Subject: Folding quadcopter for survey and inspection crews

Hello,

We supply survey and inspection crews who drive to a site, fly a camera or scanner, and drive on. We need a professional folding quadcopter, about 200 a year, in the middle of the professional price range. Cost matters, but after reliability and easy repair.

It carries 1.5 kg of payload. Without payload it should weigh about 3.7 kg ready to fly and stay up for 25 minutes. Crews keep their present batteries: 22.2 V, 10 Ah, 170 x 72 x 52 mm, 1.26 kg, with QS8 plugs and protection that opens at 150 A. They must be changed without tools. Payloads clamp to two parallel 12 mm rods, 112 mm between centres, need 180 mm of free height below the rods, and draw up to 5 A at battery voltage.

Packed with its battery in, it must go into a case measuring 320 x 380 x 520 mm inside. One person packs and unpacks it by hand, with no tools and no loose parts. In use, the turning blades must stay within our 1.4 m round landing pad.

It works outdoors from -15 to 50 °C, in dust and on wet grass, but not in rain. It must stand on a 15 degree slope. At full load it should survive a level landing of 4.5 g, and one of 3 g on the ends of its landing gear. It has to hold position by satellite, measure its height when landing, send telemetry and broadcast its identity. Standard electronic units are fine for all of that.

The maker is a small firm with its own machining, printing and assembly. It buys in sheet metal, castings, mouldings, composites, heat treatment, finishing, circuit boards and standard parts from the usual suppliers.

Please send us a proposal.

Regards

The designer's answer:

## What flight and landing ask

The target is 3.7 kg plus 1.5 kg of payload. The pieces as sized come to an estimated 4.16 kg, so I take all loads at 5.66 kg.

- Hover: 5.66 × 9.81 / 4 = 13.9 N a rotor.
- Peak thrust: 36 N a rotor, so 144 / 55.5 = 2.6 times the weight.
- Level landing: 5.66 × 9.81 × 4.5 / 2 = 125 N a skid.
- Landing on the skid ends: about 83 N a skid at 3 g.

## Fitting the pad and the case

The case and the pad settle most of the layout.

| Choice | Taken | Alternative, and why it loses |
|---|---|---|
| Propeller | 471 mm, motors 780 mm apart on the diagonal; sweep 1,251 mm | 381 mm: at 3.7 kg, hover power rises by 471/381, from 480 to 593 W, and the flight falls to 20 min. 559 mm with the same 80 mm between discs: sweep 1,463 mm, off the pad |
| Arms | Fold 90° down beside the battery bay | Swung flat along the sides, the motors measure 474 mm over their rims; the height with the mast already takes the case's 520, which leaves 380 |
| Blades | Hinged at the hub | A rigid propeller turned along the hanging arm reaches 235 mm below a motor axis only 34 mm off the ground |
| Landing gear | Two skids that fold 30° inward | Fixed, it is 418 mm over the feet, more than the case's 380 |
| Battery | Central bay under the plates | On the roof beside the autopilot, 1.26 kg would sit off centre |

## An arm joint that thrust closes

Each arm turns on a level pin between two plates 28 mm apart. Thrust lifts the arm, and the fold goes down, so flight presses the arm's heel on a fixed cross pin. The moment is 36 N × 284 mm = 10.2 N m. The stop lies 15.3 mm above the pivot and takes 670 N. The latch carries only the arm's own weight, so a finger can release it: a spring-loaded pin with a 6° cone, withdrawn 3.5 mm by a button. A ramp lifts the pin on unfolding and it drops in by itself.

The arm is a 16 × 14 mm carbon tube. At the sleeve's mouth it sees 36 × 239 / 166 mm³ = 52 MPa. A rivet at each end keeps the motor upright.

The price of a short stop lever is play: 0.01 mm there becomes 0.19 mm at the motor. The pivot pins are therefore ground to 3.99 mm for reamed 4 mm holes.

## Legs from the same joint

The legs use the same sleeve, bushes, spring and button, turned so that the ground presses the heel on its stop. In the level landing the stop takes 125 × 126 / 15.3 = 1,030 N. The fork is bolted through the bottom plate to a brace that reaches both plates, so they take the moment edge on. The skids stand 400 mm apart, on legs that lean out at 25°.

## Lift: motor, propeller and hub

The motors drive directly. Torque follows thrust, so loaded hover needs 0.8 × 13.9 / 36 = 0.31 N m against 0.45 N m lasting. The controllers limit the current to 26 A, which gives the peak 0.8 N m. Two 695 bearings carry a 5 mm shaft. Its lift passes through a clip to the lower bearing and its shoulder.

At 6,500 rpm a blade pulls an estimated 986 N on its hinge. The 4 mm shoulder screw is held both in the hub and in a bar above the blade, so its M3 thread is not bent. The blade's eye sees 986 / (10 × 6) = 16 MPa. A wave washer keeps a folded blade where it is put.

## Power, leads and sensors

The pack slides in from the rear against a padded stop and is held by two straps. Its plug is also the isolator. The peak current is 4 × 26 + 5 = 109 A; the pack's protection opens at 150 A. There is no main fuse, since a blown one would drop the aircraft. The payload socket at the nose has its own 7.5 A fuse: a fuse lasts at about 75 % of its rating, so one of 5 A would carry only 3.75 A.

Arm leads run inside the tubes and pass the hinge in a bow with 16 mm of slack, of which folding takes 13. The speed controllers sit under the motors on finned covers in the open air. The satellite receiver and compass stand on a 100 mm mast, away from the power board. The rangefinder, telemetry antenna and identification beacon ride on the legs.

## Pieces at 200 aircraft a year

From 200 to 2,400 metal pieces of a kind do not repay casting tools, so they are milled or turned. Blades do repay a mould: 1,600 a year, twisted, with 0.9 mm edges, and needed in matched pairs.

| Pieces | Material | Process, and what it asks |
|---|---|---|
| Bottom plate, tray | carbon fibre sheet, 2 mm | routed; round inner corners, slots with round ends |
| Top plate, bay walls, autopilot plate | phenolic laminate, 2 mm | routed; round inner corners, slots with round ends |
| Clevises, leg blocks and braces, motor mounts and covers, hubs, bars, mast bridge | aluminium 6061-T6 | milled, anodised; pockets with cutter radii |
| Sleeves | aluminium 7075-T6 | milled, anodised; pockets with cutter radii |
| Motor bases and bells | aluminium 6061-T6 | turned, then windows milled |
| Spacers, posts, buttons, mast flanges | aluminium 6061-T6 | turned |
| Pivot and lock pins, shafts | stainless 420 | turned; pivot pins and shafts hardened and ground |
| Stop pins | brass C360 (arms), stainless 303 (legs) | turned, pressed in |
| Hinge bushes | phosphor bronze | turned |
| Rotor rings | steel S355 | turned, painted |
| Skid tees, rail hangers, panel, brackets, holders | PA12 | nylon powder printing; no tools |
| Blades | PA6-GF30 over bronze bushes | injection moulded, one mould for each hand |
| Feet | EPDM | moulded round a core |
| Rail liners, grip pad, arm cradles | EPDM | liners sawn from tube, the rest cut from sheet |
| Damping, stop and nose pads | foam | cut from sheet |
| Board standoffs | acetal | turned |
| Button springs | stainless 304 | coiled |
| Power board | FR4 | soldered, varnished |
| Board insulator | FR4, 0.5 mm | routed |

Carbon sheet is much stiffer and stronger than phenolic, so bottom plate and tray are made of it. It also conducts and can screen the radios, which stays an open point below.

Bought in: carbon tubes, stators, magnets, bearings, speed controllers, autopilot, radios, connectors, clips and screws.

## Building and repairing it

Motors, arms, legs and the battery bay are built on the bench. Clevises, braces, the board insulator and the power board go on the bottom plate, then the leg forks and bay. Each limb is pinned in and its lock fitted. The arms are plugged in, the top plate closes the body, and the mast and propellers follow.

For repair, an arm comes out after its clip, pivot pin, lock pin and two plugs. The top plate comes off first to reach the plugs. A motor cover comes about 35 mm off its mount on slack leads, so that the motor can be unplugged.

## Check against the brief

| Target | Verdict |
|---|---|
| 1.5 kg payload | met: 2.6 times the loaded weight in peak thrust |
| 3.7 kg ready to fly | missed: an estimated 4.16 kg, with wiring not fully counted |
| 25 min without payload | missed at that mass: 480 W × (4.16/3.71)^1.5 = 570 W, and 90 % of 222 Wh lasts 21 min. At 3.7 kg it would be 25 min, with no margin. Taking out 0.46 kg has no cheap cure, so I ask the buyer: will 4.16 kg and 21 min do? |
| Present battery, no tools | met: straps and one plug; the 72 × 52 mm pack enters a bay open at the rear, 79 mm wide between its posts and 59 mm high |
| 12 mm rods at 112 mm | met: two 12 mm tubes, each 56 mm from the middle |
| 180 mm below the rods | met: 200 mm under the lowest hanger |
| 5 A for the payload | met: the fuse lasts at 0.75 × 7.5 = 5.6 A |
| Case 320 × 380 × 520 mm | met: under 290 × 331 × 459 mm, with the blades laid along the arms |
| By hand, no loose parts | met: six buttons, pressed 3.5 mm with about 10 N, free the arms and legs; these and the blades stay on their hinges |
| 1.4 m pad | met: 1.25 m |
| 15° slope | met against tipping, with the legs out: the feet reach 158 mm fore and aft, and the centre of mass lies below 313 mm, so it tips at 26° or more. Not shown is the grip on wet grass: the feet need a friction of tan 15° = 0.27, and deeper ribs if a test finds less |
| 4.5 g and 3 g landings | to be tested |
| -15 to 50 °C, dust, wet grass | to be tested |
| Position, height, telemetry, identity | met with bought units; the radios' range beside the carbon plates is to be tested |
| Middle price | not costed: pieces, bought units and hours have to be priced before release |

The weak spots of the present design:

- **Sleeve:** its mouth reaches an estimated 230 MPa in the 4.5 g landing. 6061-T6 yields at 240 to 276, which is too close, so the sleeves are of 7075-T6, which yields above 400 MPa. The first legs need drop tests. Its pinch screw must not exceed 0.5 N m.
- **Play:** an estimated 0.7 mm at the motor with the holes at their smallest, and over 1 mm in about half of the arm joints as holes vary. Each arm is checked, and pins are changed where it exceeds 1 mm.
- **Plates:** in phenolic, the bottom plate would bear about 46 N a motor as a lasting load, not far above the 36 N peak, and the tray only about 30 N pushed on a folded arm's hub. An arm or the payload could break away in flight, so both are carbon sheet, at least three times as strong in bending. As carbon conducts, a 0.5 mm insulator lies under the power board, and the soldered ends of the battery and payload sockets are sleeved. The radios' range must be tested; if it falls short, their antennas have to move further from the plates.
- **Blade eye:** it is a solid 6 mm with a weld line behind its bush, so the first mouldings must be cut open. Others must be pulled to breaking, to show how far the eye holds above 986 N, since a thrown blade can injure.

The tests named above, the pricing and the buyer's answer on mass and flight time hold up the release. If the buyer holds to 3.7 kg, lighter motors, mounts and plates have to be worked out; the model that follows does not have them.

design.py (build123d, millimetres) builds the pieces and their assembly, and ends with product, the parts list, where each made piece names the folder of its shop programs. Its other words: bodies: what moves as one, the first standing still; joins: how the copies of a body hold; joints: a tree, each at 0 in the pose drawn; stops: copies that meet at the end of a range; springs: their two ends; cables: drawn only; order: each copy with the way it comes from, and how far; show: about six seconds of the product at work; bends: pressed aside as the other moves; carries: the load of its use; yearly: how many are made in a year; spec: the ratings, loads, sizes and flows of such a product; drives: what moves each axis; tools: tool points with their payload; balances: it walks, flies, swims or balances. Part 1 of 4:

FILE: design.py
"""Folding carbon quadcopter for 1.5 kg of payload. The nose points to -y."""
import functools
import math

from build123d import *


# ---------------------------------------------------------------- sizes
PLATE_T = 2
TRAY_Z, BAY_H, DECK_GAP = 220, 59, 28
LOW_Z = TRAY_Z + PLATE_T + BAY_H
DECK_Z = LOW_Z + PLATE_T
TOP_Z = DECK_Z + DECK_GAP
ROOF_Z = TOP_Z + PLATE_T
ARM_Z = DECK_Z + DECK_GAP / 2

# Threads: pitch and clearance hole
PITCH = {2.5: 0.45, 3: 0.5}
CLEAR = {2.5: 2.9, 3: 3.4}
TAPPING_PILOT, TAPPING_CLEAR = 2.3, 3.2
LEAD_IN, EDGE_BREAK = 0.4, 0.3

# Arms and rotors, anticlockwise from the rear right
ARM_ANGLES = (45, 135, 225, 315)
ROTOR_SENSE = (1, -1, 1, -1)
HUB_ANGLES = (132, 47, 148, 35)
BLADE_SWING = ((5, -6), (-3.5, 1), (-11.5, -5.5), (2.5, -3.5))
MOTOR_R, PIVOT_R = 390, 106
TUBE_D, TUBE_WALL = 16, 1
RIVET_D, RIVET_L, RIVET_HOLE = 3.2, 8, 3.3  # a blind rivet (ISO 15973, grip 2 to 3.5) clocks each end of an arm or leg

# Centre plates: a quarter of the rim, and what is cut in them
RIM = [(95, 0), (95, 36), (90, 55), (94, 67), (92.5, 73.5), (73.5, 92.5), (70, 95), (61.5, 101)]
LOW_HALF, LOW_BOW, EAR_HALF = 109, 2, 117.5
NOTCH_PLAY, NOTCH_DEEP = 0.6, 13  # beside the folded arm's tongue, and inboard of its pivot
EAR_X = (29, 35, 61.5)
SPACER_D = 6
SPACER_AT, BRACE_AT = (33, 88), (85, 32)
HINGE_WINDOW = [(88, -2.2), (107, -8.5), (107, 8.5), (88, 2.2)]
FAN_WINDOW = (27, 45, 13, 33)  # inner and outer radius, first and last angle
SIDE_WINDOW = [(64, 31), (73, 38), (80, 19), (70, 17), (64, 23)]
CANOPY_HOLES, CANOPY_HOLE_D = [(40.5, 40.5), (59, 38.5), (85, 0)], 2.5
TIE_SLOTS = [(89.5, 0), (89.5, 41)]
LEAD_HOLE, LEAD_HOLE_D, LEAD_SLOT_L = (5.5, -78), 7, 13  # long enough to pass a JST-GH plug
COAX_HOLE, LEG_LEAD_HOLE, LEG_LEAD_HOLE_D, DISPLAY_SLOT = (-17, 76), (73, 19), 12, (7, -98.5)
SWITCH_AT, SWITCH_HOLE_D = (46, 55), 7.2

# Fold joint, about a point on the tube's axis above the pivot
PIVOT, LOCK, STOP = (0, -8.5), (13.5, 7), (-2.5, 6.8)
PIN_D, COLLAR_D, STOP_D, PIN_PLAY, CLIP_PLAY = 4, 8, 6, 0.03, 0.4
PIVOT_PLAY = 0.01  # a pivot pin sits H7/g6 in its fork, so that the locked arm does not rock
STOP_PRESS, HEEL_R, LOCK_HEAD_D = 0.03, 3.3, 10
STOP_HEAD_D, STOP_HEAD_T, STOP_NOSE, STOP_GROOVE_D, STOP_CLIP_T = 8.5, 1.2, 2.4, 5, 0.7  # DIN 6799 5
TONGUE_W, TONGUE_R, LATCH_SLOT = 14, 5, 4.4
SEAT_D, SEAT_DEEP, SEAT_TAPER, LATCH_GRIP, TAKE_UP = 7.8, 3.6, 6, 2.8, 0.4  # the collar's cone seats before its head does
RAMP_L, RAMP_DEEP, RAMP_FROM = 8, 3.8, 5.2
BUSH_D, BUSH_L, BUSH_FLANGE_D, BUSH_FLANGE_T, BUSH_PRESS = 6, 6, 9, 0.8, 0.02
FORK_GAP = TONGUE_W + 2 * BUSH_FLANGE_T + 0.2
CLEVIS_W, CLEVIS_BACK, CLEVIS_WEB, CLEVIS_WEB_TOP = 28, -21.5, 3, -6
CLEVIS_WINDOWS = [((-11, 0), 22, 7, 90), ((5.5, -0.5), 15, 5.5, 0)]  # middle, length, width and angle of each
CLEVIS_SCREWS = [(x, y) for x in (-18, 7) for y in (-11, 11)]
CLEVIS_FOOT_SCREWS = [(x, s * y) for x, y in ((-18, 11), (5.5, 11.3)) for s in (-1, 1)]  # the outer pair keeps a plate's thickness from the notch
BARREL_D, BARREL_FROM, BARREL_TO, TUBE_SEAT, SLEEVE_RIVET = 19, 21.5, 45, 24, 35
TUBE_BORE, BORE_FIT, TUBE_FIT = TUBE_D, "H7", "h9"  # the ground tube slides into its sleeve, whose pinch screw is tightened to 0.5 N m
CABLE_BORE, CABLE_BORE_Z, GUARD_WALL, GUARD_PROUD = 8, -0.5, 0.45, 2.5
LUG_W, LUG_LOW, LUG_FROM, LUG_R, PINCH = 10, -16.5, 33, 4.2, (37, -12.7)
TONGUE_SOLE, TONGUE_HOLE, TONGUE_HOLE_D = 14, (10, PIVOT[1]), 5.5  # the end of the tongue's flat underside, and a lightening hole that no bush enters
SLIT_W, SLIT_SAW_D, SLIT_END = 1.2, 32, (30, -22.5)
BUTTON_D, BUTTON_L, BUTTON_RECESS, BUTTON_RECESS_D, BUTTON_STROKE, THREAD_RELIEF = 10, 9.5, 5, 7.2, 3.5, 1.2
SPRING_WIRE, SPRING_D, SPRING_COILS, SPRING_FREE = 0.6, 6.8, 4, 13
SPRING_L = BUTTON_STROKE + BUTTON_RECESS
ARM_FOLD, LEG_FOLD = 90, 30
CRADLE_D, CRADLE_H, CRADLE_MOUTH, FORK_WALL, FORK_MOUTH = 24, 10, 13.5, 4, 19

# Motor mount, about the motor's axis at the height of the tube's
MOUNT_HALF, MOUNT_WAIST, MOUNT_SHOULDER, SHOULDER_HALF, SHOULDER_R = 19.5, -26, -51.5, 17, 10
NECK_END, TUBE_END, BAY_START, BAY_END, MOUNT_WALL = -78, -42, -38, 12, 1.3
MOUNT_TOP, MOUNT_DECK = BARREL_D / 2, 3
THIN_DECK, THIN_DECK_END = 1.5, -13  # inboard of the motor's screws
COVER_ROOM, COVER_FLOOR, COVER_EAR_T, CLAMP_GAP, CLAMP_END = 10, 1.2, 5, 0.6, -34
EAR_AT, EAR_W, EAR_T = (-70.5, 11.8), 6, 3.5
COVER_SCREWS = [(-44.5, -11.2), (-44.5, 11.2), (16.2, 0)]
LEAD_AT, LEAD_D, GROMMET_BORE = -31, 12, 10
PHASE_D, PHASE_PITCH, PHASE_BEND, PHASE_TURN = 2.9, 3, 8.7, (-23.5, -5.2)  # the leads' bend, about a point under the deck, 2 mm clear of the rotor
MOUNT_RIVET, DRAIN_Y, DRAIN_D = -62, 16.4, 2
SPINE_W, SPINE_END = 7.5, -66
FIN_GROOVES, FIN_PITCH, FIN_GROOVE_W, FIN_DEEP = 5, 6, 5, 1.5
COVER_DEEP = COVER_ROOM + COVER_FLOOR + FIN_DEEP
ESC_AT, ESC_L, ESC_W, ESC_T, PAD_T = -13.5, 44, 30, 3.4, 0.5
ESC_Z = PAD_T - COVER_ROOM
BULLET_D, BULLET_PIN, BULLET_SOCKET, BULLET_PLUG = 3.5, 6, (4.5, 9), (5, 7)  # 3.5 mm bullet plugs; socket and sleeved plug, across and long
BULLET_X, BULLET_Y, BULLET_Z = -14, (2, 7.3, 12.6), ESC_Z + ESC_T + 2.6  # the sockets' mouths
# Each phase lead leaves the seal on a heading and lies in a loop along the walls, so that the cover comes 35 mm off the mount before it is unplugged
LOOP_HEADINGS, LOOP_X, LOOP_Y, LOOP_Z = (-50, -42, -34), -4.5, -16, (-4.4, -1.2, 2)
# The controller's own leads lie in the tube in a loose twist, which pays out as far
TWIST_FROM, TWIST_L, TWIST_TURNS, TWIST_SPREAD, RIVET_DIP = 50, 156, 4, 2.6, -2

# Outrunner of the 5008 size, from the underside of its base
MOTOR_D, RING_BORE, RING_FROM, RING_TO = 56, 53.8, 6.5, 19.2
BELL_TOP, BELL_RIM, BELL_PAD_D, BELL_POCKET, BELL_BOSS_D, BELL_SPIGOT_BORE = 23, 20.6, 26, 19.4, 23, 50.8
MOTOR_KV, CURRENT_LIMIT, DRIVE_AMPS = 300, 26, 28  # rpm a volt; amperes that each controller is set to, and that its supply is built for
BELL_WINDOWS, WINDOW_FROM, WINDOW_TO, SPOKE_W, WINDOW_R = 7, 13.5, 25.2, 3.6, 1.7
STATOR_D, STATOR_BORE, STATOR_FROM, STATOR_H, TEETH, POLES, AIR_GAP = 50, 17, 8, 8, 24, 28, 0.3
TOOTH_W, COIL_FROM, COIL_TO = 1.8, 14.8, 23.4
BASE_FLANGE_D, BASE_FLANGE_T, BASE_PAD_D, BASE_PAD_T, BASE_STEP_D, BASE_TOP = 46, 2, 31, 5, 19, 17
BASE_WINDOW_FROM, BASE_WINDOW_TO, BASE_SPOKE_W, BASE_WINDOW_R = 10.5, 21, 7.5, 2.2  # a spoke runs through each of its four screws
MOTOR_SCREW_R, SPIGOT_D, SPIGOT_H = 12.5, 16, 1.5
BEARING_BORE, BEARING_D, BEARING_W, BEARING_INNER_D, BEARING_SHOULDER_D = 5, 13, 4, 7.6, 11.5  # 695
SHIM_T, SHAFT_CLIP_T, SHAFT_END = 0.5, 0.7, -4.1
SHIM_Z = -SPIGOT_H - SHIM_T
PILOT_D, SHAFT_COLLAR_D, SHAFT_TOP = 4, 7, 27
SHAFT_SEAT_D, SHAFT_GROOVE = BEARING_BORE + 0.02, (SHIM_Z - SHAFT_CLIP_T - 0.1, SHIM_Z - 0.05)

# Folding propeller, 18.5 x 6 inch. Blades are paired by weight, and each rotor is balanced with its propeller on.
BLADE_PIVOT_R, HUB_W, HUB_T, HUB_BLOCK, HUB_SCREW_R = 24, 14, 5.5, 15, 9
HUB_WAIST, HUB_SCOOP_L, HUB_SCOOP_R = 8, 24, 4.2
TOP_BAR_T, BAR_SINK_D, BAR_SINK, BAR_HOLE_R, BAR_HOLE_D = 4, 6.5, 1.8, 15.5, 1.6
ROOT_T, ROOT_D, ROOT_BUSH_D, WASHER_T, WAVE_GAP = 6, 16, 6, 0.8, 0.6
HUB_H = HUB_T + 2 * WASHER_T + ROOT_T + WAVE_GAP
SHOULDER_D, SHOULDER_L, SHOULDER_SINK, SHOULDER_PLAY = 4, 12, 1.5, 0.03  # the shoulder bears in both hub and bar
BLADE_Z = BELL_TOP + HUB_T + WASHER_T + ROOT_T / 2
GATE_W, GATE_H, GATE_L, RUNNER_D = 5, 4, 1.5, 7  # two thirds as deep as the root, so that it packs it
ROOT_FLAT, ROOT_FLAT_FOOT = [(4, -4), (12, -6), (19, -6), (19, 0.5), (4, 0.5)], [(4, -5.5), (12, -8.5), (22, -8.5), (22, 1), (4, 1)]
BLADE_FOLD = 90  # the root meets the hub's block 1 to 5 degrees further
# Along the blade: trailing and leading edge, pitch angle, thickness, thickness of the edges, rise of the pivot line
BLADE_ROWS = [(1, -6.4, 6.4, 0, 5.4, 3.6, 0), (6, -8.2, 7.8, 0, 5.4, 3.4, 0), (11, -12.5, 9.3, 2, 5, 2.6, 0), (17, -17, 10.7, 8, 4.4, 1.6, 0.4),
              (23, -21.2, 11.9, 14, 4, 1.1, 0.9), (30, -23.8, 13, 18, 3.9, 0.9, 1.4), (38, -24.2, 14, 19, 3.8, 0.9, 1.8), (50, -23.6, 14.9, 18, 3.6, 0.9, 2.1),
              (65, -22.4, 15.4, 15.5, 3.4, 0.9, 2.4), (82, -20.9, 15.4, 13, 3.2, 0.9, 2.7), (100, -19.1, 14.7, 11, 3, 0.9, 3), (120, -17.3, 13.8, 9.5, 2.7, 0.9, 3.3),
              (140, -15.3, 12.8, 8.5, 2.4, 0.9, 3.6), (160, -13.4, 11.6, 7.5, 2.2, 0.9, 3.9), (178, -11.5, 10.5, 7, 2, 0.9, 4.2), (190, -9.9, 9.7, 6.5, 1.8, 0.9, 4.4),
              (197, -9, 9.2, 6, 1.7, 0.9, 4.6), (202, -8.7, 8.7, 6, 1.6, 0.9, 5.1), (206, -9.1, 7.6, 6, 1.5, 0.9, 6.2), (209, -10.4, 4, 6, 1.3, 0.9, 7.8), (211, -12, -3, 6, 1.1, 0.9, 9.3)]
AEROFOIL = [(0, 0), (0.2, 0.38), (0.45, 0.8), (0.68, 1), (0.86, 0.82), (0.96, 0.4), (1, 0)]  # from the trailing edge: share of chord and of thickness

# Landing gear
SKID_X, SKID_D, SKID_HALF, FOOT_D, FOOT_L, FOOT_END = 200, 10, 157, 18, 40, 3
SKID_Z, FOOT_BORE = FOOT_D / 2, SKID_D - 0.3
LEG_LEAN, LEG_REACH, TEE_SEAT = 25, 280, 17
LEG_X = SKID_X - LEG_REACH * math.sin(math.radians(LEG_LEAN))
LEG_Z = SKID_Z + LEG_REACH * math.cos(math.radians(LEG_LEAN))
BLOCK_FROM, BLOCK_TO, BLOCK_H, LEG_FORK_W = 62, 90, 7.5, 22
CHEEK_CORNERS, CHEEK_R = [(104, -32), (57.5, -41)], 6
BLOCK_WINDOW, BLOCK_WINDOW_R, CHEEK_HOLE, CHEEK_HOLE_D = [(71, -3), (82, -3), (80.5, -13), (74.5, -16.5)], 2.7, (84, -22.5), 7
CHEEK_SCOOPS = [((51, -19), 14), ((81, -41), 10)]  # middle and radius of each
BLOCK_SCREWS = [(x, y) for x in (68, 85) for y in (-6, 6)]
BRACE_W, BRACE_H, BRACE_TAB_W, LIGHTENING_AT, LIGHTENING_D = 8, 8, 19, (76, 0), 10
TEE_BOLT, TEE_GRIP, TEE_SLIT, TEE_L, TEE_NUT_ROOM = (9, 9.5), 5.2, 1, 27, 9
TEE_D, TEE_H, TEE_BORE, TEE_RIVET = 21.2, 48, 16.3, 37
CLIP_D, CLIP_L, CLIP_SCREW, CLIP_LUG_W, CLIP_SLIT_AT = 20.4, 12, 13.2, 10, 2
SADDLE_AT, RANGER_AT, AERIAL_AT, AERIAL_OFF = 64, 166, 198, 16  # along the leg
TIES_AT, LEG_LEAD_Y = (80, 125), TUBE_D / 2 + 1.3
RANGER_DROP, RANGER_CENTRE, RANGER_EAR = 42, (-2, -3.5), 17
SMA_D, SMA_FLAT, SMA_STUD, SMA_GRIP, SMA_WALL = 6.35, 2.75, 11, 5.5, 3  # 1/4-36
BEACON, BEACON_FROM, SADDLE_FLOOR = (37, 21, 10), -16, 10.6

# Battery bay and payload rails
TRAY_HALF, TRAY_FROM, TRAY_L = 52, -102.5, 219
ROW_Y, ROW_PITCH, ROW_HOLES = (-99, 0, 99), 8.5, 11
POST_X = ROW_PITCH * (ROW_HOLES - 1) / 2
HANGER_BOLTS = (2 * ROW_PITCH, 4 * ROW_PITCH)
SIDE_X, SIDE_HALF, TAB_Y, TAB_L = 47.5, 92, (-60, 20, 60), 14
RAIL_D, RAIL_L, RAIL_X, RAIL_Y, RAIL_Z = 12, 323, 56, -9, 210
HANGER_FREE, HANGER_L, HANGER_W, HANGER_T, LINER_D = 139, 23, 19, 4, 15
BATTERY, BATTERY_Y, GRIP_T = (72, 170, 52), -3, 2
GRIP_PAD, GRIP_WINDOW, GRIP_Y, BOLT_HEAD_ROOM = (BATTERY[0] - 22, 200, 6, GRIP_T), (28, 150, 6, GRIP_T), 14, 7.5
LINER_OUTSIDE, LINER_WALL = LINER_D + 0.3, (LINER_D - RAIL_D) / 2 + 0.3
BAY_WINDOW, STOP_WINDOW = (76, 41, 9), (44, 33, 9)
SIDE_WINDOW_Y, STRAP_Y, END_STRAP_Z, STRAP_W, STRAP_T = (-45, 45), 66, 2, 20, 1.2
STOP_PAD, STOP_TAB_X, NOSE_PAD, NOSE_PAD_Y = (BATTERY[0] - 4, BATTERY[2] - 4, 4, 4), 22, (50, 30, 4, 6), -65
STOP_Y = BATTERY_Y - BATTERY[1] / 2 - STOP_PAD[3] - PLATE_T / 2
PANEL_SCREW, PANEL_Y, PANEL_HALF, PANEL_T = (52, -107), -110.5, 57, 2.4
DISPLAY_Z, DISPLAY_EAR = 30, 25

# Between the plates
BOARD_HALF, BOARD_CORNER, BOARD_T, STANDOFF_H, STANDOFF_BORE, BOARD_VENT_D, INSULATOR_T = 39, 4.5, 1.6, 5, 3.2, 52, 0.5
BOARD_HOLES = [(x, y) for x in (-33, 33) for y in (-33, 33)]
BOARD_Z = DECK_Z + STANDOFF_H
DRIVE_AT, XT60, XT60_PINS, XT60_BODY, XT60_NOSE, XT60_PLUG_L = (30.5, 18), (15.5, 8), 7.2, 8, 7.4, 16
PULSE_AT, PULSE_SOCKET, PULSE_PLUG = (36, 4.6), (4.1, 5.8, 4.3), (5.7, 3.8, 3)  # JST-GH, two ways
# From the drive plug to the hinge: x, y and heading. The bow has 16 mm of slack, and the fold takes 13.
ARM_LEAD_WAY = [(63, 18, 0), (71.1, 21.4, 45), (74.5, 29.5, 90), (68.8, 39.5, 150), (63.2, 42.7, 150), (57.4, 52.7, 90)]
MAIN_AT, MAIN_SOCKET, MAIN_FACE, MAIN_PINS = (6, 84), (27, 20, 13.5), 8, 13  # QS8; its place is that of the grip that its holder catches
OUTLET_AT, OUTLET, OUTLET_FACE, OUTLET_PADS = (-17, -98), (14, 12, 5.6), 4.5, [(-22.4, -32), (-17.6, -32)]  # XT30 with two signal pins
HOLDER_W, HOLDER_EAR, HOLDER_ROOF, GRIP_GROOVE = 8, 4.8, 2.6, (1.2, 4)
MAIN_PADS, BOARD_PLUGS = [(-7, 31), (7, 31)], [(-8, -32), (8, -32)]  # minus and plus; 5 V and motor signals
RECEIVER, RADIO = (32, 20, 9), (57, 30, 12)
RECEIVER_AT, RADIO_AT = (-27, 62), (0, -63)

# On the roof
TAB_X, TAB_W, FOAM_T = 47, 12, 3
CARRIER, CARRIER_Y, CARRIER_SEAT, CUBE_W, CUBE_H = (45, 102, 15), -3, 9, 41, 22
PLATE_WINDOW = (22, 72, 6)  # in the autopilot's plate, under its pad
DAMPING_PAD = (CARRIER[0] - 3, CARRIER[1] - 12, 4, FOAM_T)
CARRIER_Z = ROOF_Z + PLATE_T + FOAM_T
CUBE_SCREWS, CUBE_SINK, CUBE_THREAD = [(x, y) for x in (-15, 15) for y in (-15, 15)], 4.5, 5
SOCKET = (9, 4.4)  # JST-GH
PLUGS = [(-15, 28), (-2, 28), (12, 28), (-15.5, -25), (-5, -25), (5.5, -25), (16, -25), (-15, -33), (-4, -33), (8, -33), (-5, -42), (8, -42)]
MAST_AT, MAST_D, MAST_L = (5, 76), 12, 100  # stiff enough for a first mode of 145 Hz
MAST_FLANGE_D, MAST_FLANGE_T, MAST_BOSS_D, MAST_BOSS_H, MAST_SCREW_R = 31, 3, 16, 16, 12
BRIDGE_W, BRIDGE_T, BRIDGE_POST, BRIDGE_TAB_W, BRIDGE_TAB_L, BRIDGE_HOLE_D = 10, 7, 7, 28, 22, 14
MAST_PIN_D, MAST_PIN_Z = 2, 10  # a cross pin at each end keeps the compass facing forward
PUCK_D, PUCK_H, CROWN_D, LAMP_X = 72, 16, 35, 29.5
VEE_Z, VEE_TURN, VEE_SWEEP, VEE_BACK, WHIP_D, WHIP_L, COAX_D = 388, -6, 6, MAST_D / 2 + 2.5, 2, 92, 1.2

LOW = (Align.CENTER, Align.CENTER, Align.MIN)
HIGH = (Align.CENTER, Align.CENTER, Align.MAX)


# ---------------------------------------------------------------- helpers
def polar(r, angle):
    return r * math.cos(math.radians(angle)), r * math.sin(math.radians(angle))


def turned_by(p, angle):
    c, s = polar(1, angle)
    return p[0] * c - p[1] * s, p[0] * s + p[1] * c


def quartered(points):
    """Each point with its mirror images about both centre lines."""
    return list(dict.fromkeys((sx * x, sy * y) for x, y in points for sx in (1, -1) for sy in (1, -1)))


def outline(points, radius=0.0, plane=Plane.XY):
    """A polygon with rounded corners, as a sketch."""
    area = sum(a[0] * b[1] - a[1] * b[0] for a, b in zip(points, points[1:] + points[:1]))
    with BuildSketch(plane) as sketch:
        Polygon(*(points if area > 0 else points[::-1]), align=None)
        if radius:
            fillet(sketch.vertices(), radius)
    return sketch.sketch


def turned(points):
    """A solid of revolution about z from (diameter, z) points."""
    with BuildPart() as part:
        revolve(outline([(d / 2, z) for d, z in points], plane=Plane.XZ), Axis.Z)
    return part.part


def blind_thread(d, deep):
    """A tapped blind hole from z = 0 down, with its tap drill's run-out and point."""
    core, end = d - PITCH[d], deep + 3 * PITCH[d]
    return turned([(0, 0), (d, 0), (d, -deep), (core, -deep), (core, -end), (0, -end - 0.3 * core)])


def across(x, z, y=0.0):
    """A place whose z axis runs along +y."""
    return Pos(x, y, z) * Rot(-90, 0, 0)


def tube(d, wall, length):
    with BuildPart() as part:
        with BuildSketch():
            Circle(d / 2)
            Circle(d / 2 - wall, mode=Mode.SUBTRACT)
        extrude(amount=length)
    return part.part


def soft_pad(length, width, radius, thick):
    with BuildPart() as part:
        with BuildSketch():
            RectangleRounded(length, width, radius)
        extrude(amount=thick)
    return part.part


def on_leg(p):
    """x, and z from the bottom plate's underside, of a point of the right leg's fold joint."""
    c, s = polar(1, LEG_LEAN)
    return LEG_X + p[0] * s + p[1] * c, LEG_Z - LOW_Z - p[0] * c + p[1] * s


def swung(p, angle):
    """A point of a fold joint, turned about the pivot in the sense of folding."""
    x, z = turned_by((p[0] - PIVOT[0], p[1] - PIVOT[1]), -angle)
    return PIVOT[0] + x, PIVOT[1] + z


LEG_AXES = Rot(0, 90 - LEG_LEAN, 0) * Rot(180, 0, 0)  # x down the right leg, z inward
SPACERS, BRIDGE_POSTS = ([(sx * SPACER_AT[0], sy * SPACER_AT[1]) for sx in (1, -1)] for sy in (-1, 1))
TOP_SCREWS, BOTTOM_SCREWS = ([turned_by((PIVOT_R + x, y), a) for a in ARM_ANGLES for x, y in screws] + quartered([BRACE_AT]) + SPACERS + BRIDGE_POSTS for screws in (CLEVIS_SCREWS, CLEVIS_FOOT_SCREWS))
FOLDED_STOP = swung((12, PIVOT[1] - TONGUE_R - STOP_D / 2), LEG_FOLD)  # meets the underside of a folded leg's tongue
FOLDED_SEAT = swung(LOCK, -LEG_FOLD)
CRADLE_AT = polar(PIVOT_R - PIVOT[1], ARM_ANGLES[0])  # a folded arm's axis
POSTS = [(x, y) for y in ROW_Y for x in (-POST_X, POST_X)]
MAST_SCREWS = [polar(MAST_SCREW_R, a) for a in (90, 210, 330)]
MAST_HOLES = [(MAST_AT[0] + x, MAST_AT[1] + y) for x, y in MAST_SCREWS]
MOTOR_SCREWS = [polar(MOTOR_SCREW_R, a) for a in (45, 135, 225, 315)]
HOLDER_SCREWS = [(x + s * (size[0] / 2 + HOLDER_EAR), y) for (x, y), size in ((MAIN_AT, MAIN_SOCKET), (OUTLET_AT, OUTLET)) for s in (-1, 1)]
TAB_SLOTS = [Pos(x, y) * Rot(0, 0, 90) for x in (-SIDE_X, SIDE_X) for y in TAB_Y] + [Pos(x, STOP_Y) for x in (-STOP_TAB_X, STOP_TAB_X)]
CORNERS = [(1, 1), (-1, -1), (-1, 1), (1, -1)]
QUADRANTS = [(1, 1), (-1, 1), (-1, -1), (1, -1)]  # of the arms, in their order
DRIVES = [Pos(sx * DRIVE_AT[0], sy * DRIVE_AT[1]) * Rot(0, 0, 90 - 90 * sx) for sx, sy in QUADRANTS]
PULSES = [Pos(sx * PULSE_AT[0], sy * PULSE_AT[1]) * Rot(0, 0, 90 - 90 * sx) for sx, sy in QUADRANTS]


# ---------------------------------------------------------------- carbon plates
def plate_rim(end):
    """The rim that both centre plates share, closed by the points of a half end."""
    quarter = RIM[1:] + end
    half = [(x, -y) for x, y in quarter[::-1]] + quarter
    return outline(half + [(-x, -y) for x, y in half], 3)


def make_top_plate():
    inner, outer, first, last = FAN_WINDOW
    fan = [polar(inner, first + 2), polar(outer, first), polar(outer, last), polar(inner, last - 2)]
    with BuildPart() as part:
        with BuildSketch():
            add(plate_rim([]))
            for a in ARM_ANGLES:
                add(outline([turned_by(p, a) for p in HINGE_WINDOW], 1.6), mode=Mode.SUBTRACT)
            for sx, sy in quartered([(1, 1)]):
                add(outline([(sx * x, sy * y) for x, y in fan], 2), mode=Mode.SUBTRACT)
                add(outline([(sx * x, sy * y) for x, y in SIDE_WINDOW], 2.5), mode=Mode.SUBTRACT)
            with Locations(*quartered(TIE_SLOTS)):
                SlotOverall(9, 2.2, rotation=90, mode=Mode.SUBTRACT)
            with Locations(*[(s * LEAD_HOLE[0], LEAD_HOLE[1] + (LEAD_SLOT_L - LEAD_HOLE_D) / 2) for s in (-1, 1)]):
                SlotOverall(LEAD_SLOT_L, LEAD_HOLE_D, rotation=90, mode=Mode.SUBTRACT)
        extrude(amount=PLATE_T)
        with Locations(*TOP_SCREWS, (-TAB_X, 0), (TAB_X, 0), *MAST_HOLES):
            Hole(CLEAR[3] / 2)
        with Locations(*quartered(CANOPY_HOLES)):
            Hole(CANOPY_HOLE_D / 2)
        with Locations(COAX_HOLE):
            Hole(LEAD_HOLE_D / 2)
        with Locations(SWITCH_AT):
            Hole(SWITCH_HOLE_D / 2)
    return part.part


def tab_slots():
    """Slots for the tabs of the bay's sides and stop; their round ends leave the tabs' corners free."""
    with BuildSketch() as sketch:
        with Locations(*TAB_SLOTS):
            SlotOverall(TAB_L + PLATE_T + 0.2, PLATE_T + 0.2)
    return sketch.sketch


def make_bottom_plate():
    with BuildPart() as part:
        with BuildSketch():
            add(plate_rim([(EAR_X[2], EAR_HALF), (EAR_X[1], EAR_HALF), (EAR_X[0], LOW_HALF)]))
            with BuildLine():
                ThreePointArc((2 - EAR_X[0], LOW_HALF), (0, LOW_HALF + LOW_BOW), (EAR_X[0] - 2, LOW_HALF))
                ThreePointArc((2 - EAR_X[0], -LOW_HALF), (0, -LOW_HALF - LOW_BOW), (EAR_X[0] - 2, -LOW_HALF))
                for x in (2 - EAR_X[0], EAR_X[0] - 2):
                    Line((x, -LOW_HALF), (x, LOW_HALF))
            make_face()
            add(tab_slots(), mode=Mode.SUBTRACT)
            # Each notch clears the folded arm's tongue, so that the cradle stops it; its round end lies under the hinge window.
            with PolarLocations(PIVOT_R - NOTCH_DEEP + 20, 4, ARM_ANGLES[0]):
                SlotOverall(40, TONGUE_W + 2 * NOTCH_PLAY, mode=Mode.SUBTRACT)
            Circle(BOARD_VENT_D / 2, mode=Mode.SUBTRACT)  # airs and drains the deck under the power board
            with Locations(DISPLAY_SLOT):  # way for the display's lead
                SlotOverall(14, LEAD_HOLE_D, mode=Mode.SUBTRACT)
        extrude(amount=PLATE_T)
        with Locations(*BOTTOM_SCREWS, *POSTS, *BOARD_HOLES, *HOLDER_SCREWS, *quartered(BLOCK_SCREWS), PANEL_SCREW, (-PANEL_SCREW[0], PANEL_SCREW[1])):
            Hole(CLEAR[3] / 2)
        with Locations(*quartered([LEG_LEAD_HOLE])):
            Hole(LEG_LEAD_HOLE_D / 2)
    return part.part


def make_tray():
    with BuildPart() as part:
        with BuildSketch():
            with Locations((0, TRAY_FROM + TRAY_L / 2)):
                RectangleRounded(2 * TRAY_HALF, TRAY_L, 3)
            add(tab_slots(), mode=Mode.SUBTRACT)
            with Locations(*[(s * (BATTERY[0] + 3 * STRAP_T) / 2, STRAP_Y) for s in (-1, 1)]):
                SlotOverall(STRAP_W + 4, 3.2, rotation=90, mode=Mode.SUBTRACT)
        extrude(amount=PLATE_T)
        with Locations(*[(0, y) for y in ROW_Y]), GridLocations(ROW_PITCH, 0, ROW_HOLES, 1):
            Hole(CLEAR[3] / 2)
    return part.part


def bay_wall(length, tabs, window, windows_at=(0,)):
    """Lies in its own xy plane, y up from the tray; its tabs stand in the tray and the bottom plate."""
    with BuildPart() as part:
        with BuildSketch() as sketch:
            with Locations((0, BAY_H / 2)):
                RectangleRounded(length, BAY_H, 2)
            with Locations(*[(x, BAY_H / 2) for x in tabs]):
                Rectangle(TAB_L, BAY_H + 2 * PLATE_T - 0.4)
            chamfer([v for v in sketch.vertices() if abs(v.Y - BAY_H / 2) > BAY_H / 2 + 1], 2 * LEAD_IN)
            with Locations(*[(x + s * (TAB_L / 2 + 1.1), z) for x in tabs for s in (-1, 1) for z in (0, BAY_H)]):
                Circle(1.1, mode=Mode.SUBTRACT)
            with Locations(*[(x, BAY_H / 2) for x in windows_at]):
                RectangleRounded(*window, mode=Mode.SUBTRACT)
        extrude(amount=PLATE_T)
    return part.part


def make_bay_side():
    """Its windows let the fingers reach the straps"""
    return bay_wall(2 * SIDE_HALF, TAB_Y, BAY_WINDOW, SIDE_WINDOW_Y)


def make_battery_stop():
    """The pack's nose bears on its pad, and the end strap runs round it"""
    return bay_wall(BATTERY[0], (-STOP_TAB_X, STOP_TAB_X), STOP_WINDOW)


def make_autopilot_plate():
    with BuildPart() as part:
        with BuildSketch() as sketch:
            with Locations((0, CARRIER_Y)):
                Rectangle(CARRIER[0], CARRIER[1] - 6)
            SlotOverall(2 * TAB_X + TAB_W - 2, TAB_W)
            fillet([v for v in sketch.vertices() if abs(abs(v.X) - CARRIER[0] / 2) < 0.1], 2.5)
            with Locations((0, CARRIER_Y)):
                RectangleRounded(*PLATE_WINDOW, mode=Mode.SUBTRACT)
        extrude(amount=PLATE_T)
        with Locations((-TAB_X, 0), (TAB_X, 0)):
            Hole(CLEAR[3] / 2)
    return part.part


def pillar(length):
    with BuildPart() as part:
        Cylinder(SPACER_D / 2, length, align=LOW)
        chamfer(part.edges().filter_by(GeomType.CIRCLE), 0.3)
        with Locations(Pos(0, 0, length), Rot(180, 0, 0)):
            add(blind_thread(3, 8.5), mode=Mode.SUBTRACT)
    return part.part


def make_spacer():
    return pillar(DECK_GAP)


def make_bay_post():
    return pillar(BAY_H)


# ---------------------------------------------------------------- fold joints
def pin_bore(p, width, near, far):
    """A bore across a fork, with a lead-in at each end; near and far: its diameters in the -y and the +y cheek."""
    half = width / 2
    return across(*p) * turned([(0, -half), (near + 2 * LEAD_IN, -half), (near, LEAD_IN - half), (near, 0), *[(far, 0)] * (far != near), (far, half - LEAD_IN), (far + 2 * LEAD_IN, half), (0, half)])


def make_clevis():
    top, nose = DECK_GAP / 2, LOCK[0] + 6
    with BuildPart() as part:
        with BuildSketch(Plane.XZ) as side:
            Polygon((CLEVIS_BACK, -top), (11, -top), (nose, 3), (nose, top), (CLEVIS_BACK, top), align=None)
            fillet(side.vertices().group_by(Axis.X)[-1], 5)
            for middle, length, width, angle in CLEVIS_WINDOWS:
                with Locations(middle):
                    SlotOverall(length, width, rotation=angle, mode=Mode.SUBTRACT)
        extrude(amount=CLEVIS_W / 2, both=True)
        with BuildSketch():
            with Locations((CLEVIS_BACK + CLEVIS_WEB + 30, 0)):
                RectangleRounded(60, FORK_GAP, 4.2)
        extrude(amount=top, both=True, mode=Mode.SUBTRACT)
        with Locations((0, 0, CLEVIS_WEB_TOP)):
            Box(60, FORK_GAP, DECK_GAP, align=LOW, mode=Mode.SUBTRACT)
        for p, near, far in ((PIVOT, PIN_D, PIN_D), (STOP, STOP_D, STOP_D), (LOCK, COLLAR_D, PIN_D)):
            add(pin_bore(p, CLEVIS_W, near, far), mode=Mode.SUBTRACT)
        with Locations(*[Pos(x, y, s * top) * Rot(90 - 90 * s, 0, 0) for s, screws in ((1, CLEVIS_SCREWS), (-1, CLEVIS_FOOT_SCREWS)) for x, y in screws]):
            add(blind_thread(3, 7), mode=Mode.SUBTRACT)
    return part.part


def seat_d(deep):
    """Across the latch's cone, at a depth under the tongue's flank."""
    return SEAT_D - 2 * deep * math.tan(math.radians(SEAT_TAPER))


def make_sleeve():
    """Clamps a 16 mm tube; its heel bears on the stop pin. An arm's lock pin rides up the ramp on the -y flank and drops into
    the seat behind it. A leg's uses the +y flank, which has a second seat for the folded leg."""
    swing = math.dist(PIVOT, LOCK)
    start = math.degrees(math.atan2(LOCK[1] - PIVOT[1], LOCK[0]))
    low, flank = PIVOT[1] - TONGUE_R, TONGUE_W / 2
    with BuildPart() as part:
        with BuildSketch(Plane.XZ) as side:
            Polygon((0, low), (TONGUE_SOLE, low), (BARREL_FROM, -BARREL_D / 2), (BARREL_FROM, BARREL_D / 2), (18, 13), (11, 13), (11, 9.5), (0, 9.2), align=None)
            with Locations(PIVOT):
                Circle(TONGUE_R)
            fillet(side.vertices().sort_by_distance((0, PIVOT[1] + TONGUE_R, 0))[0], 2.2)
            with Locations((STOP[0] + STOP_D / 2 - HEEL_R, STOP[1])):  # the heel's hollow spreads the stop pin's load
                Circle(HEEL_R, mode=Mode.SUBTRACT)
            SlotArc(Pos(*PIVOT) * Edge.make_circle(swing, start_angle=start, end_angle=start + 60), LATCH_SLOT, mode=Mode.SUBTRACT)
        extrude(amount=flank, both=True)
        with BuildSketch(Plane.YZ.offset(BARREL_FROM)) as end:
            Circle(BARREL_D / 2)
            Rectangle(LUG_W, -LUG_LOW, align=(Align.CENTER, Align.MAX))
            fillet([v for v in end.vertices() if abs(abs(v.X) - LUG_W / 2) < 0.1 and v.Y > LUG_LOW + 1], 4.1)
        extrude(amount=BARREL_TO - BARREL_FROM)
        with BuildSketch(Plane.XZ) as relief:  # the lug stands only beside the pinch screw
            with Locations((BARREL_FROM, -BARREL_D / 2)):
                Rectangle(LUG_FROM - BARREL_FROM, BARREL_D, align=(Align.MIN, Align.MAX))
            fillet(relief.vertices().sort_by_distance((LUG_FROM, 0, 0))[0], LUG_R)
        extrude(amount=BARREL_D, both=True, mode=Mode.SUBTRACT)
        with Locations(Rot(0, 90, 0)):
            add(turned([(0, TUBE_SEAT), (TUBE_BORE, TUBE_SEAT), (TUBE_BORE, BARREL_TO - LEAD_IN), (TUBE_BORE + 2 * LEAD_IN, BARREL_TO), (0, BARREL_TO)]), mode=Mode.SUBTRACT)
        with Locations((SLEEVE_RIVET, 0, 0)):
            Cylinder(RIVET_HOLE / 2, BARREL_D, align=LOW, mode=Mode.SUBTRACT)
        with Locations(Pos(0, 0, CABLE_BORE_Z) * Rot(0, 90, 0)):
            Hole(CABLE_BORE / 2)
        with Locations(across(*PIVOT)):
            Hole(BUSH_D / 2)
        with Locations(across(*TONGUE_HOLE)):
            Hole(TONGUE_HOLE_D / 2)
        with Locations(across(*LOCK, -flank), across(*LOCK, flank) * Rot(180, 0, 0), across(*FOLDED_SEAT, flank) * Rot(180, 0, 0)):
            Cone(SEAT_D / 2, seat_d(SEAT_DEEP) / 2, SEAT_DEEP, align=LOW, mode=Mode.SUBTRACT)
        extrude(outline([(0, -flank), (RAMP_L, -flank), (0, RAMP_DEEP - flank)], plane=Plane.XY.offset(RAMP_FROM)), 10, mode=Mode.SUBTRACT)
        with Locations(across(*PINCH)):
            Hole(1.5)
            Cylinder(CLEAR[3] / 2, LUG_W, align=HIGH, mode=Mode.SUBTRACT)
        with BuildSketch(Plane.XZ):
            with Locations((SLIT_END[0] + 15, SLIT_END[1])):
                SlotCenterToCenter(30, SLIT_SAW_D)
        extrude(amount=SLIT_W / 2, both=True, mode=Mode.SUBTRACT)
    return part.part


def make_hinge_bush():
    """Bronze, greased: a landing on the skid's end presses its edge with 92 MPa. The chamfers on its flange lead the tongue into the fork, and the pin into the bore."""
    seat, bore = BUSH_D + BUSH_PRESS, PIN_D + BUSH_PRESS
    return turned([(bore + 2 * LEAD_IN, -BUSH_FLANGE_T), (BUSH_FLANGE_D - 2 * LEAD_IN, -BUSH_FLANGE_T), (BUSH_FLANGE_D, LEAD_IN - BUSH_FLANGE_T), (BUSH_FLANGE_D, 0),
                   (seat, 0), (seat, BUSH_L - 0.3), (seat - 0.6, BUSH_L), (bore, BUSH_L), (bore, LEAD_IN - BUSH_FLANGE_T)])


def make_lead_guard():
    """Lines the sleeve's bore and stands out of it, so that the leads bend over no metal"""
    return tube(CABLE_BORE + 0.1, GUARD_WALL, TUBE_SEAT + GUARD_PROUD)


def pivot_pin(grip):
    """Headed pin with a groove for a DIN 6799 3.2 clip."""
    d, groove = PIN_D - PIVOT_PLAY, grip + CLIP_PLAY
    return turned([(0, -1.2), (6.4, -1.2), (7, -0.9), (7, 0), (d, 0), (d, groove), (3.2, groove), (3.2, groove + 0.65), (d, groove + 0.65), (d, groove + 1.6), (d - 0.8, groove + 2), (0, groove + 2)])


def make_arm_pivot_pin():
    return pivot_pin(CLEVIS_W)


def make_leg_pivot_pin():
    return pivot_pin(LEG_FORK_W)


def make_arm_stop_pin():
    d = STOP_D + STOP_PRESS
    return turned([(0, 0), (d - 0.6, 0), (d, 0.6), (d, CLEVIS_W - 0.6), (d - 0.6, CLEVIS_W), (0, CLEVIS_W)])


def make_leg_stop_pin():
    """Pressed through both cheeks up to its head, and kept there by a clip; its nose leads it in"""
    d, nose, groove = STOP_D + STOP_PRESS, STOP_D - 0.1, LEG_FORK_W + CLIP_PLAY
    land, end = groove + STOP_CLIP_T + 0.05, groove + STOP_NOSE
    return turned([(0, -STOP_HEAD_T), (STOP_HEAD_D - 0.6, -STOP_HEAD_T), (STOP_HEAD_D, 0.3 - STOP_HEAD_T), (STOP_HEAD_D, 0), (d, 0), (d, LEG_FORK_W - LEAD_IN), (nose, groove),
                   (STOP_GROOVE_D, groove), (STOP_GROOVE_D, land), (nose, land), (nose, end - LEAD_IN), (nose - 2 * LEAD_IN, end), (0, end)])


def lock_lengths(grip):
    """From under the lock pin's head: the start and end of its cone, and the end of its neck and of its thread."""
    flank = TAKE_UP + (grip - TONGUE_W) / 2
    cone = flank - (COLLAR_D - PIN_PLAY - SEAT_D) / 2 / math.tan(math.radians(SEAT_TAPER))
    return cone, flank + LATCH_GRIP, TAKE_UP + grip + SPRING_L, TAKE_UP + grip + BUTTON_STROKE + BUTTON_L


def lock_pin(grip):
    cone, collar, neck, end = lock_lengths(grip)
    big, small = COLLAR_D - PIN_PLAY, PIN_D - PIN_PLAY
    return turned([(0, -1.5), (LOCK_HEAD_D - 0.6, -1.5), (LOCK_HEAD_D, -1.2), (LOCK_HEAD_D, 0), (big, 0), (big, cone), (seat_d(LATCH_GRIP - 0.3), collar - 0.3), (seat_d(LATCH_GRIP) - 0.6, collar),
                   (small, collar), (small, neck), (2.3, neck), (2.3, neck + THREAD_RELIEF), (3, neck + THREAD_RELIEF), (3, end - 0.4), (2.2, end), (0, end)])


def make_arm_lock_pin():
    return lock_pin(CLEVIS_W)


def make_leg_lock_pin():
    return lock_pin(LEG_FORK_W)


def make_button():
    with BuildPart() as part:
        Cylinder(BUTTON_D / 2, BUTTON_L, align=LOW)
        fillet(part.edges().sort_by(Axis.Z)[-1], 2.5)
        Cylinder(BUTTON_RECESS_D / 2, BUTTON_RECESS, align=LOW, mode=Mode.SUBTRACT)
        Hole(1.5)
    return part.part


def make_button_spring():
    return tube(SPRING_D, SPRING_WIRE, SPRING_L)

def make_leg_block():
    """From the underside of the bottom plate, x as in the aircraft. The ground presses the leg's heel on the outer stop pin"""
    with BuildPart() as part:
        with BuildSketch(Plane.XZ) as side:
            Polygon(*CHEEK_CORNERS[::-1], (BLOCK_TO, 0), (BLOCK_FROM, 0), align=None)
            fillet(side.vertices().sort_by(Axis.Y)[:2], CHEEK_R)
            add(outline(BLOCK_WINDOW, BLOCK_WINDOW_R), mode=Mode.SUBTRACT)
            for middle, radius in (*CHEEK_SCOOPS, (CHEEK_HOLE, CHEEK_HOLE_D / 2)):
                with Locations(middle):
                    Circle(radius, mode=Mode.SUBTRACT)
        extrude(amount=LEG_FORK_W / 2, both=True)
        with Locations((BLOCK_TO, 0, -BLOCK_H)):
            Box(80, FORK_GAP, 40, align=HIGH, mode=Mode.SUBTRACT)
        for p, near, far in ((PIVOT, PIN_D, PIN_D), (STOP, STOP_D, STOP_D), (FOLDED_STOP, STOP_D, STOP_D), (LOCK, PIN_D, COLLAR_D)):
            add(pin_bore(on_leg(p), LEG_FORK_W, near, far), mode=Mode.SUBTRACT)
        with Locations(*BLOCK_SCREWS):
            Hole(1.5)
    return part.part


def make_leg_brace():
    """From the deck, x as in the aircraft. Bolted to the leg block through the plate, it takes the leg's moment to both plates, edge on"""
    x, y = BRACE_AT
    with BuildPart() as part:
        with BuildSketch() as plan:
            with Locations((x, 0)):
                Rectangle(BRACE_W, 2 * y + BRACE_W)
            with Locations((BLOCK_FROM + 2, 0)):
                Rectangle(x - BLOCK_FROM - 2, BRACE_TAB_W, align=(Align.MIN, Align.CENTER))
            fillet([v for v in plan.vertices() if abs(v.Y) > y], 2)
            fillet([v for v in plan.vertices() if abs(v.Y) < y / 2], 4.2)
        extrude(amount=BRACE_H)
        with BuildSketch(), Locations((x, -y), (x, y)):
            RectangleRounded(BRACE_W, BRACE_W, 2)
        extrude(amount=DECK_GAP)
        with Locations(*BLOCK_SCREWS):
            Hole(CLEAR[3] / 2)
        with Locations(LIGHTENING_AT):
            Hole(LIGHTENING_D / 2)
        with Locations(*[place for s in (-1, 1) for place in (Pos(x, s * y, DECK_GAP), Pos(x, s * y, 0) * Rot(180, 0, 0))]):
            add(blind_thread(3, 7), mode=Mode.SUBTRACT)
    return part.part


def make_arm_cradle():
    """Rubber, open toward +x: its back stops the folded arm and its lips hold it"""
    lip = CRADLE_MOUTH / 2
    with BuildPart() as part:
        with BuildSketch():
            Circle(CRADLE_D / 2 - 0.05)
            Circle(TUBE_D / 2, mode=Mode.SUBTRACT)
            Polygon((0, -lip), (5.5, -lip), (12, -lip - 4), (12, lip + 4), (5.5, lip), (0, lip), align=None, mode=Mode.SUBTRACT)
        extrude(amount=CRADLE_H)
    return part.part


# ---------------------------------------------------------------- tubes, rolled from carbon prepreg
ARM_TUBE_L = MOTOR_R + TUBE_END - PIVOT_R - TUBE_SEAT
LEG_TUBE_L = LEG_REACH - TUBE_SEAT - TEE_SEAT


def riveted_tube(length, far):
    """With a rivet hole near each end, both toward -x."""
    with BuildPart() as part:
        add(tube(TUBE_D, TUBE_WALL, length))
        with Locations(*[Pos(0, 0, z) * Rot(0, -90, 0) for z in (SLEEVE_RIVET - TUBE_SEAT, length - far)]):
            Cylinder(RIVET_HOLE / 2, TUBE_D, align=LOW, mode=Mode.SUBTRACT)
    return part.part


def make_arm_tube():
    return riveted_tube(ARM_TUBE_L, TUBE_END - MOUNT_RIVET)


def make_leg_tube():
    return riveted_tube(LEG_TUBE_L, TEE_RIVET - TEE_SEAT)


def make_skid():
    return tube(SKID_D, TUBE_WALL, 2 * SKID_HALF)


def make_rail():
    """Payload rail, 12 mm, for the usual gimbal clamps."""
    return tube(RAIL_D, TUBE_WALL, RAIL_L)


def make_mast():
    with BuildPart() as part:
        add(tube(MAST_D, TUBE_WALL, MAST_L))
        with Locations(*[Pos(0, 0, z) * Rot(0, 90, 0) for z in (MAST_PIN_Z, MAST_L - MAST_PIN_Z)]):
            Hole(MAST_PIN_D / 2)
    return part.part


# ---------------------------------------------------------------- motor mounts
@functools.cache
def mount_plan():
    with BuildSketch() as sketch:
        with BuildLine():
            Polyline((0, MOUNT_HALF), (MOUNT_WAIST, MOUNT_HALF), (MOUNT_SHOULDER, SHOULDER_HALF), (MOUNT_SHOULDER, -SHOULDER_HALF), (MOUNT_WAIST, -MOUNT_HALF), (0, -MOUNT_HALF))
            ThreePointArc((0, -MOUNT_HALF), (MOUNT_HALF, 0), (0, MOUNT_HALF))
        make_face()
        fillet(sketch.vertices().group_by(Axis.X)[0], SHOULDER_R)
    return sketch.sketch


@functools.cache
def mount_room(end=BAY_END):
    with BuildSketch() as sketch:
        add(mount_plan())
        offset(amount=-MOUNT_WALL)
        with Locations(((BAY_START + end) / 2, 0)):
            Rectangle(end - BAY_START, 3 * MOUNT_HALF, mode=Mode.INTERSECT)
        fillet([v for v in sketch.vertices() if min(abs(v.X - BAY_START), abs(v.X - end)) < 0.01], 3.2)
    return sketch.sketch


def mount_half(height, room, ear, ends):
    """What mount and cover share, above their joint face: body, neck, ears, the tube's seat and the controller's room. ends: the height of shoulders and nose."""
    with BuildPart() as part:
        extrude(mount_plan(), height, dir=(0, 0, 1))
        if ends < height:
            with Locations((BAY_START - MOUNT_WALL - 30, 0, ends), (BAY_END + MOUNT_WALL + 30, 0, ends)):
                Box(60, 60, height, align=LOW, mode=Mode.SUBTRACT)
        with BuildSketch(Plane.YZ.offset(NECK_END)):
            Circle(BARREL_D / 2)
            Rectangle(BARREL_D, BARREL_D, align=(Align.CENTER, Align.MAX), mode=Mode.SUBTRACT)
        extrude(amount=BAY_START - MOUNT_WALL - NECK_END)
        with BuildSketch():
            with Locations((EAR_AT[0], 0)):
                SlotCenterToCenter(2 * EAR_AT[1], EAR_W, rotation=90)
        extrude(amount=ear)
        with Locations(Pos(TUBE_END, 0, 0) * Rot(0, 90, 0)):
            Cylinder(TUBE_D / 2, 50, align=HIGH, mode=Mode.SUBTRACT)
            Sphere(TUBE_D / 2, arc_size1=0, align=LOW, mode=Mode.SUBTRACT)
        extrude(mount_room(), room, dir=(0, 0, 1), mode=Mode.SUBTRACT)
    return part.part


def make_motor_mount():
    with BuildPart() as part:
        add(mount_half(MOUNT_TOP, MOUNT_TOP - MOUNT_DECK, EAR_T, MOUNT_TOP))
        extrude(mount_room(THIN_DECK_END), MOUNT_TOP - THIN_DECK, dir=(0, 0, 1), mode=Mode.SUBTRACT)
        with BuildSketch(Plane.XY.offset(MOUNT_TOP)), Locations(((SPINE_END + TUBE_END) / 2, 0)):  # the top runs on along the neck, as a flat seat for the rivet
            SlotOverall(TUBE_END - SPINE_END, SPINE_W)
        extrude(amount=-1.2)
        with Locations(*MOTOR_SCREWS):  # four M3 on 25 mm
            Hole(CLEAR[3] / 2)
        Hole(SPIGOT_D / 2)
        with Locations((MOUNT_RIVET, 0)):
            Hole(RIVET_HOLE / 2)
        with Locations((LEAD_AT, 0)):
            Hole(LEAD_D / 2)
        with Locations(EAR_AT, (EAR_AT[0], -EAR_AT[1])):
            Hole(CLEAR[2.5] / 2)
        with Locations(*[Pos(*p) * Rot(180, 0, 0) for p in COVER_SCREWS]):
            add(blind_thread(2.5, 6), mode=Mode.SUBTRACT)
    return part.part


def make_mount_cover():
    """Drawn with its fins up. It closes the clamp and cools the speed controller"""
    with BuildPart() as part:
        add(mount_half(COVER_DEEP, COVER_ROOM, COVER_EAR_T, COVER_EAR_T))
        with Locations((CLAMP_END, 0)):
            Box(60, 60, CLAMP_GAP, align=(Align.MAX, Align.CENTER, Align.MIN), mode=Mode.SUBTRACT)
        with BuildSketch(Plane.XY.offset(COVER_DEEP)):
            with Locations((ESC_AT, 0)), GridLocations(0, FIN_PITCH, 1, FIN_GROOVES):
                SlotOverall(ESC_L, FIN_GROOVE_W)
        extrude(amount=-FIN_DEEP, mode=Mode.SUBTRACT)
        with Locations(EAR_AT, (EAR_AT[0], -EAR_AT[1])):
            Hole(1.25)
        with Locations(*COVER_SCREWS):
            Hole(CLEAR[2.5] / 2)
        with Locations((ESC_AT, -DRAIN_Y), (ESC_AT, DRAIN_Y)):
            Hole(DRAIN_D / 2)
    return part.part


# ---------------------------------------------------------------- motors
@functools.cache
def motor_window(count, inner, outer, spoke, corner):
    """About +x, between two of so many spokes."""
    half = 180 / count
    with BuildSketch() as sketch:
        Polygon((0, 0), polar(40, -half), polar(40, half), align=None)
        Circle(outer, mode=Mode.INTERSECT)
        Circle(inner, mode=Mode.SUBTRACT)
        for a in (-half, half):
            Rectangle(80, spoke, rotation=a, mode=Mode.SUBTRACT)
        fillet(sketch.vertices(), corner)
    return sketch.sketch


def make_motor_base():
    seat, bore, lower, upper = STATOR_BORE - 0.04, BEARING_D - 0.01, BEARING_W - SPIGOT_H, BASE_TOP - BEARING_W  # the bearings' seats are M7
    spigot, rim = SPIGOT_D - 0.1, BASE_FLANGE_D - 2 * EDGE_BREAK
    with BuildPart() as part:
        add(turned([(BEARING_D + 0.6, -SPIGOT_H), (spigot - 0.6, -SPIGOT_H), (spigot, 0.3 - SPIGOT_H), (spigot, 0),
                    (rim, 0), (BASE_FLANGE_D, EDGE_BREAK), (BASE_FLANGE_D, BASE_FLANGE_T - EDGE_BREAK), (rim, BASE_FLANGE_T), (BASE_PAD_D, BASE_FLANGE_T),
                    (BASE_PAD_D, BASE_PAD_T - EDGE_BREAK), (BASE_PAD_D - 2 * EDGE_BREAK, BASE_PAD_T), (BASE_STEP_D, BASE_PAD_T),
                    (BASE_STEP_D, STATOR_FROM), (seat, STATOR_FROM), (seat, BASE_TOP - 0.4), (seat - 0.8, BASE_TOP), (BEARING_D + 0.6, BASE_TOP), (bore, BASE_TOP - 0.3),
                    (bore, upper), (BEARING_SHOULDER_D, upper), (BEARING_SHOULDER_D, lower), (bore, lower), (bore, 0.3 - SPIGOT_H)]))
        with Locations(*MOTOR_SCREWS):
            Hole(1.5)
        with BuildSketch():
            with PolarLocations(0, len(MOTOR_SCREWS)):
                add(motor_window(len(MOTOR_SCREWS), BASE_WINDOW_FROM, BASE_WINDOW_TO, BASE_SPOKE_W, BASE_WINDOW_R))
        extrude(amount=BASE_PAD_T, mode=Mode.SUBTRACT)
    return part.part


def make_bell():
    spigot, boss = RING_BORE + 0.09, BASE_TOP + 0.7
    with BuildPart() as part:
        add(turned([(BEARING_BORE, BASE_TOP), (7.4, BASE_TOP), (7.4, boss), (BELL_BOSS_D, boss), (BELL_BOSS_D, BELL_POCKET), (BELL_SPIGOT_BORE, BELL_POCKET), (BELL_SPIGOT_BORE, BASE_TOP),
                    (spigot - 0.6, BASE_TOP), (spigot, BASE_TOP + 0.3), (spigot, RING_TO), (MOTOR_D, RING_TO), (MOTOR_D, BELL_RIM - EDGE_BREAK), (MOTOR_D - 2 * EDGE_BREAK, BELL_RIM), (BELL_PAD_D, BELL_TOP),
                    (SHAFT_COLLAR_D + 1, BELL_TOP), (SHAFT_COLLAR_D + 1, BELL_TOP - 1), (BEARING_BORE + 0.6, BELL_TOP - 1), (BEARING_BORE, BELL_TOP - 1.3)]))
        with BuildSketch():
            with PolarLocations(0, BELL_WINDOWS):
                add(motor_window(BELL_WINDOWS, WINDOW_FROM, WINDOW_TO, SPOKE_W, WINDOW_R))
        extrude(amount=BELL_TOP, mode=Mode.SUBTRACT)
        with PolarLocations(HUB_SCREW_R, 4):  # propeller seat, M3 on 18 mm
            Hole(1.5)
    return part.part


def make_rotor_ring():
    return turned([(RING_BORE, RING_FROM), (MOTOR_D - 0.4, RING_FROM), (MOTOR_D, RING_FROM + 0.2), (MOTOR_D, RING_TO), (RING_BORE, RING_TO)])


def make_motor_shaft():
    """The collar carries the rotor's lift down to the clip under the lower bearing."""
    d, seat, pilot, (low, high) = BEARING_BORE, SHAFT_SEAT_D, PILOT_D - 0.03, SHAFT_GROOVE
    return turned([(0, SHAFT_END), (d - 0.8, SHAFT_END), (d, SHAFT_END + 0.4), (d, low), (4, low), (4, high), (d, high), (d, BASE_TOP + 0.2), (seat, BASE_TOP + 0.5),
                   (seat, BELL_TOP - 1), (SHAFT_COLLAR_D, BELL_TOP - 1), (SHAFT_COLLAR_D, BELL_TOP - 0.1), (pilot, BELL_TOP - 0.1), (pilot, SHAFT_TOP - 0.4), (pilot - 0.8, SHAFT_TOP), (0, SHAFT_TOP)])


def make_stator_core():
    with BuildPart() as part:
        with BuildSketch(Plane.XY.offset(STATOR_FROM)):
            Circle(STATOR_D / 2)
            Circle(COIL_TO + 0.4, mode=Mode.SUBTRACT)
            with PolarLocations(STATOR_D / 2, TEETH, 180 / TEETH):
                Rectangle(4, 1.3, mode=Mode.SUBTRACT)
            with PolarLocations((COIL_FROM + COIL_TO) / 2, TEETH):
                Rectangle(COIL_TO - COIL_FROM + 1.6, TOOTH_W)
            Circle(COIL_FROM - 0.2)
            Circle(STATOR_BORE / 2, mode=Mode.SUBTRACT)
        extrude(amount=STATOR_H)
    return part.part


def make_stator_winding():
    middle = STATOR_FROM + STATOR_H / 2
    with BuildPart() as coil:
        for r, wide, high in ((COIL_FROM, 3.2, 11.6), (COIL_TO - 0.4, 4.4, 12.8)):
            with BuildSketch(Plane.YZ.offset(r)), Locations((0, middle)):
                RectangleRounded(wide, high, 0.45 * wide)
        loft()
        with Locations((COIL_FROM, 0, middle)):
            Box(30, TOOTH_W, STATOR_H, mode=Mode.SUBTRACT)
    with BuildPart() as part:
        with PolarLocations(0, TEETH):
            add(coil.part)
        add(turned([(2 * COIL_FROM + 1, 5.7), (2 * COIL_FROM + 4, 5.7), (2 * COIL_FROM + 4, 7), (2 * COIL_FROM + 1, 7)]))  # the wires from coil to coil
    return part.part
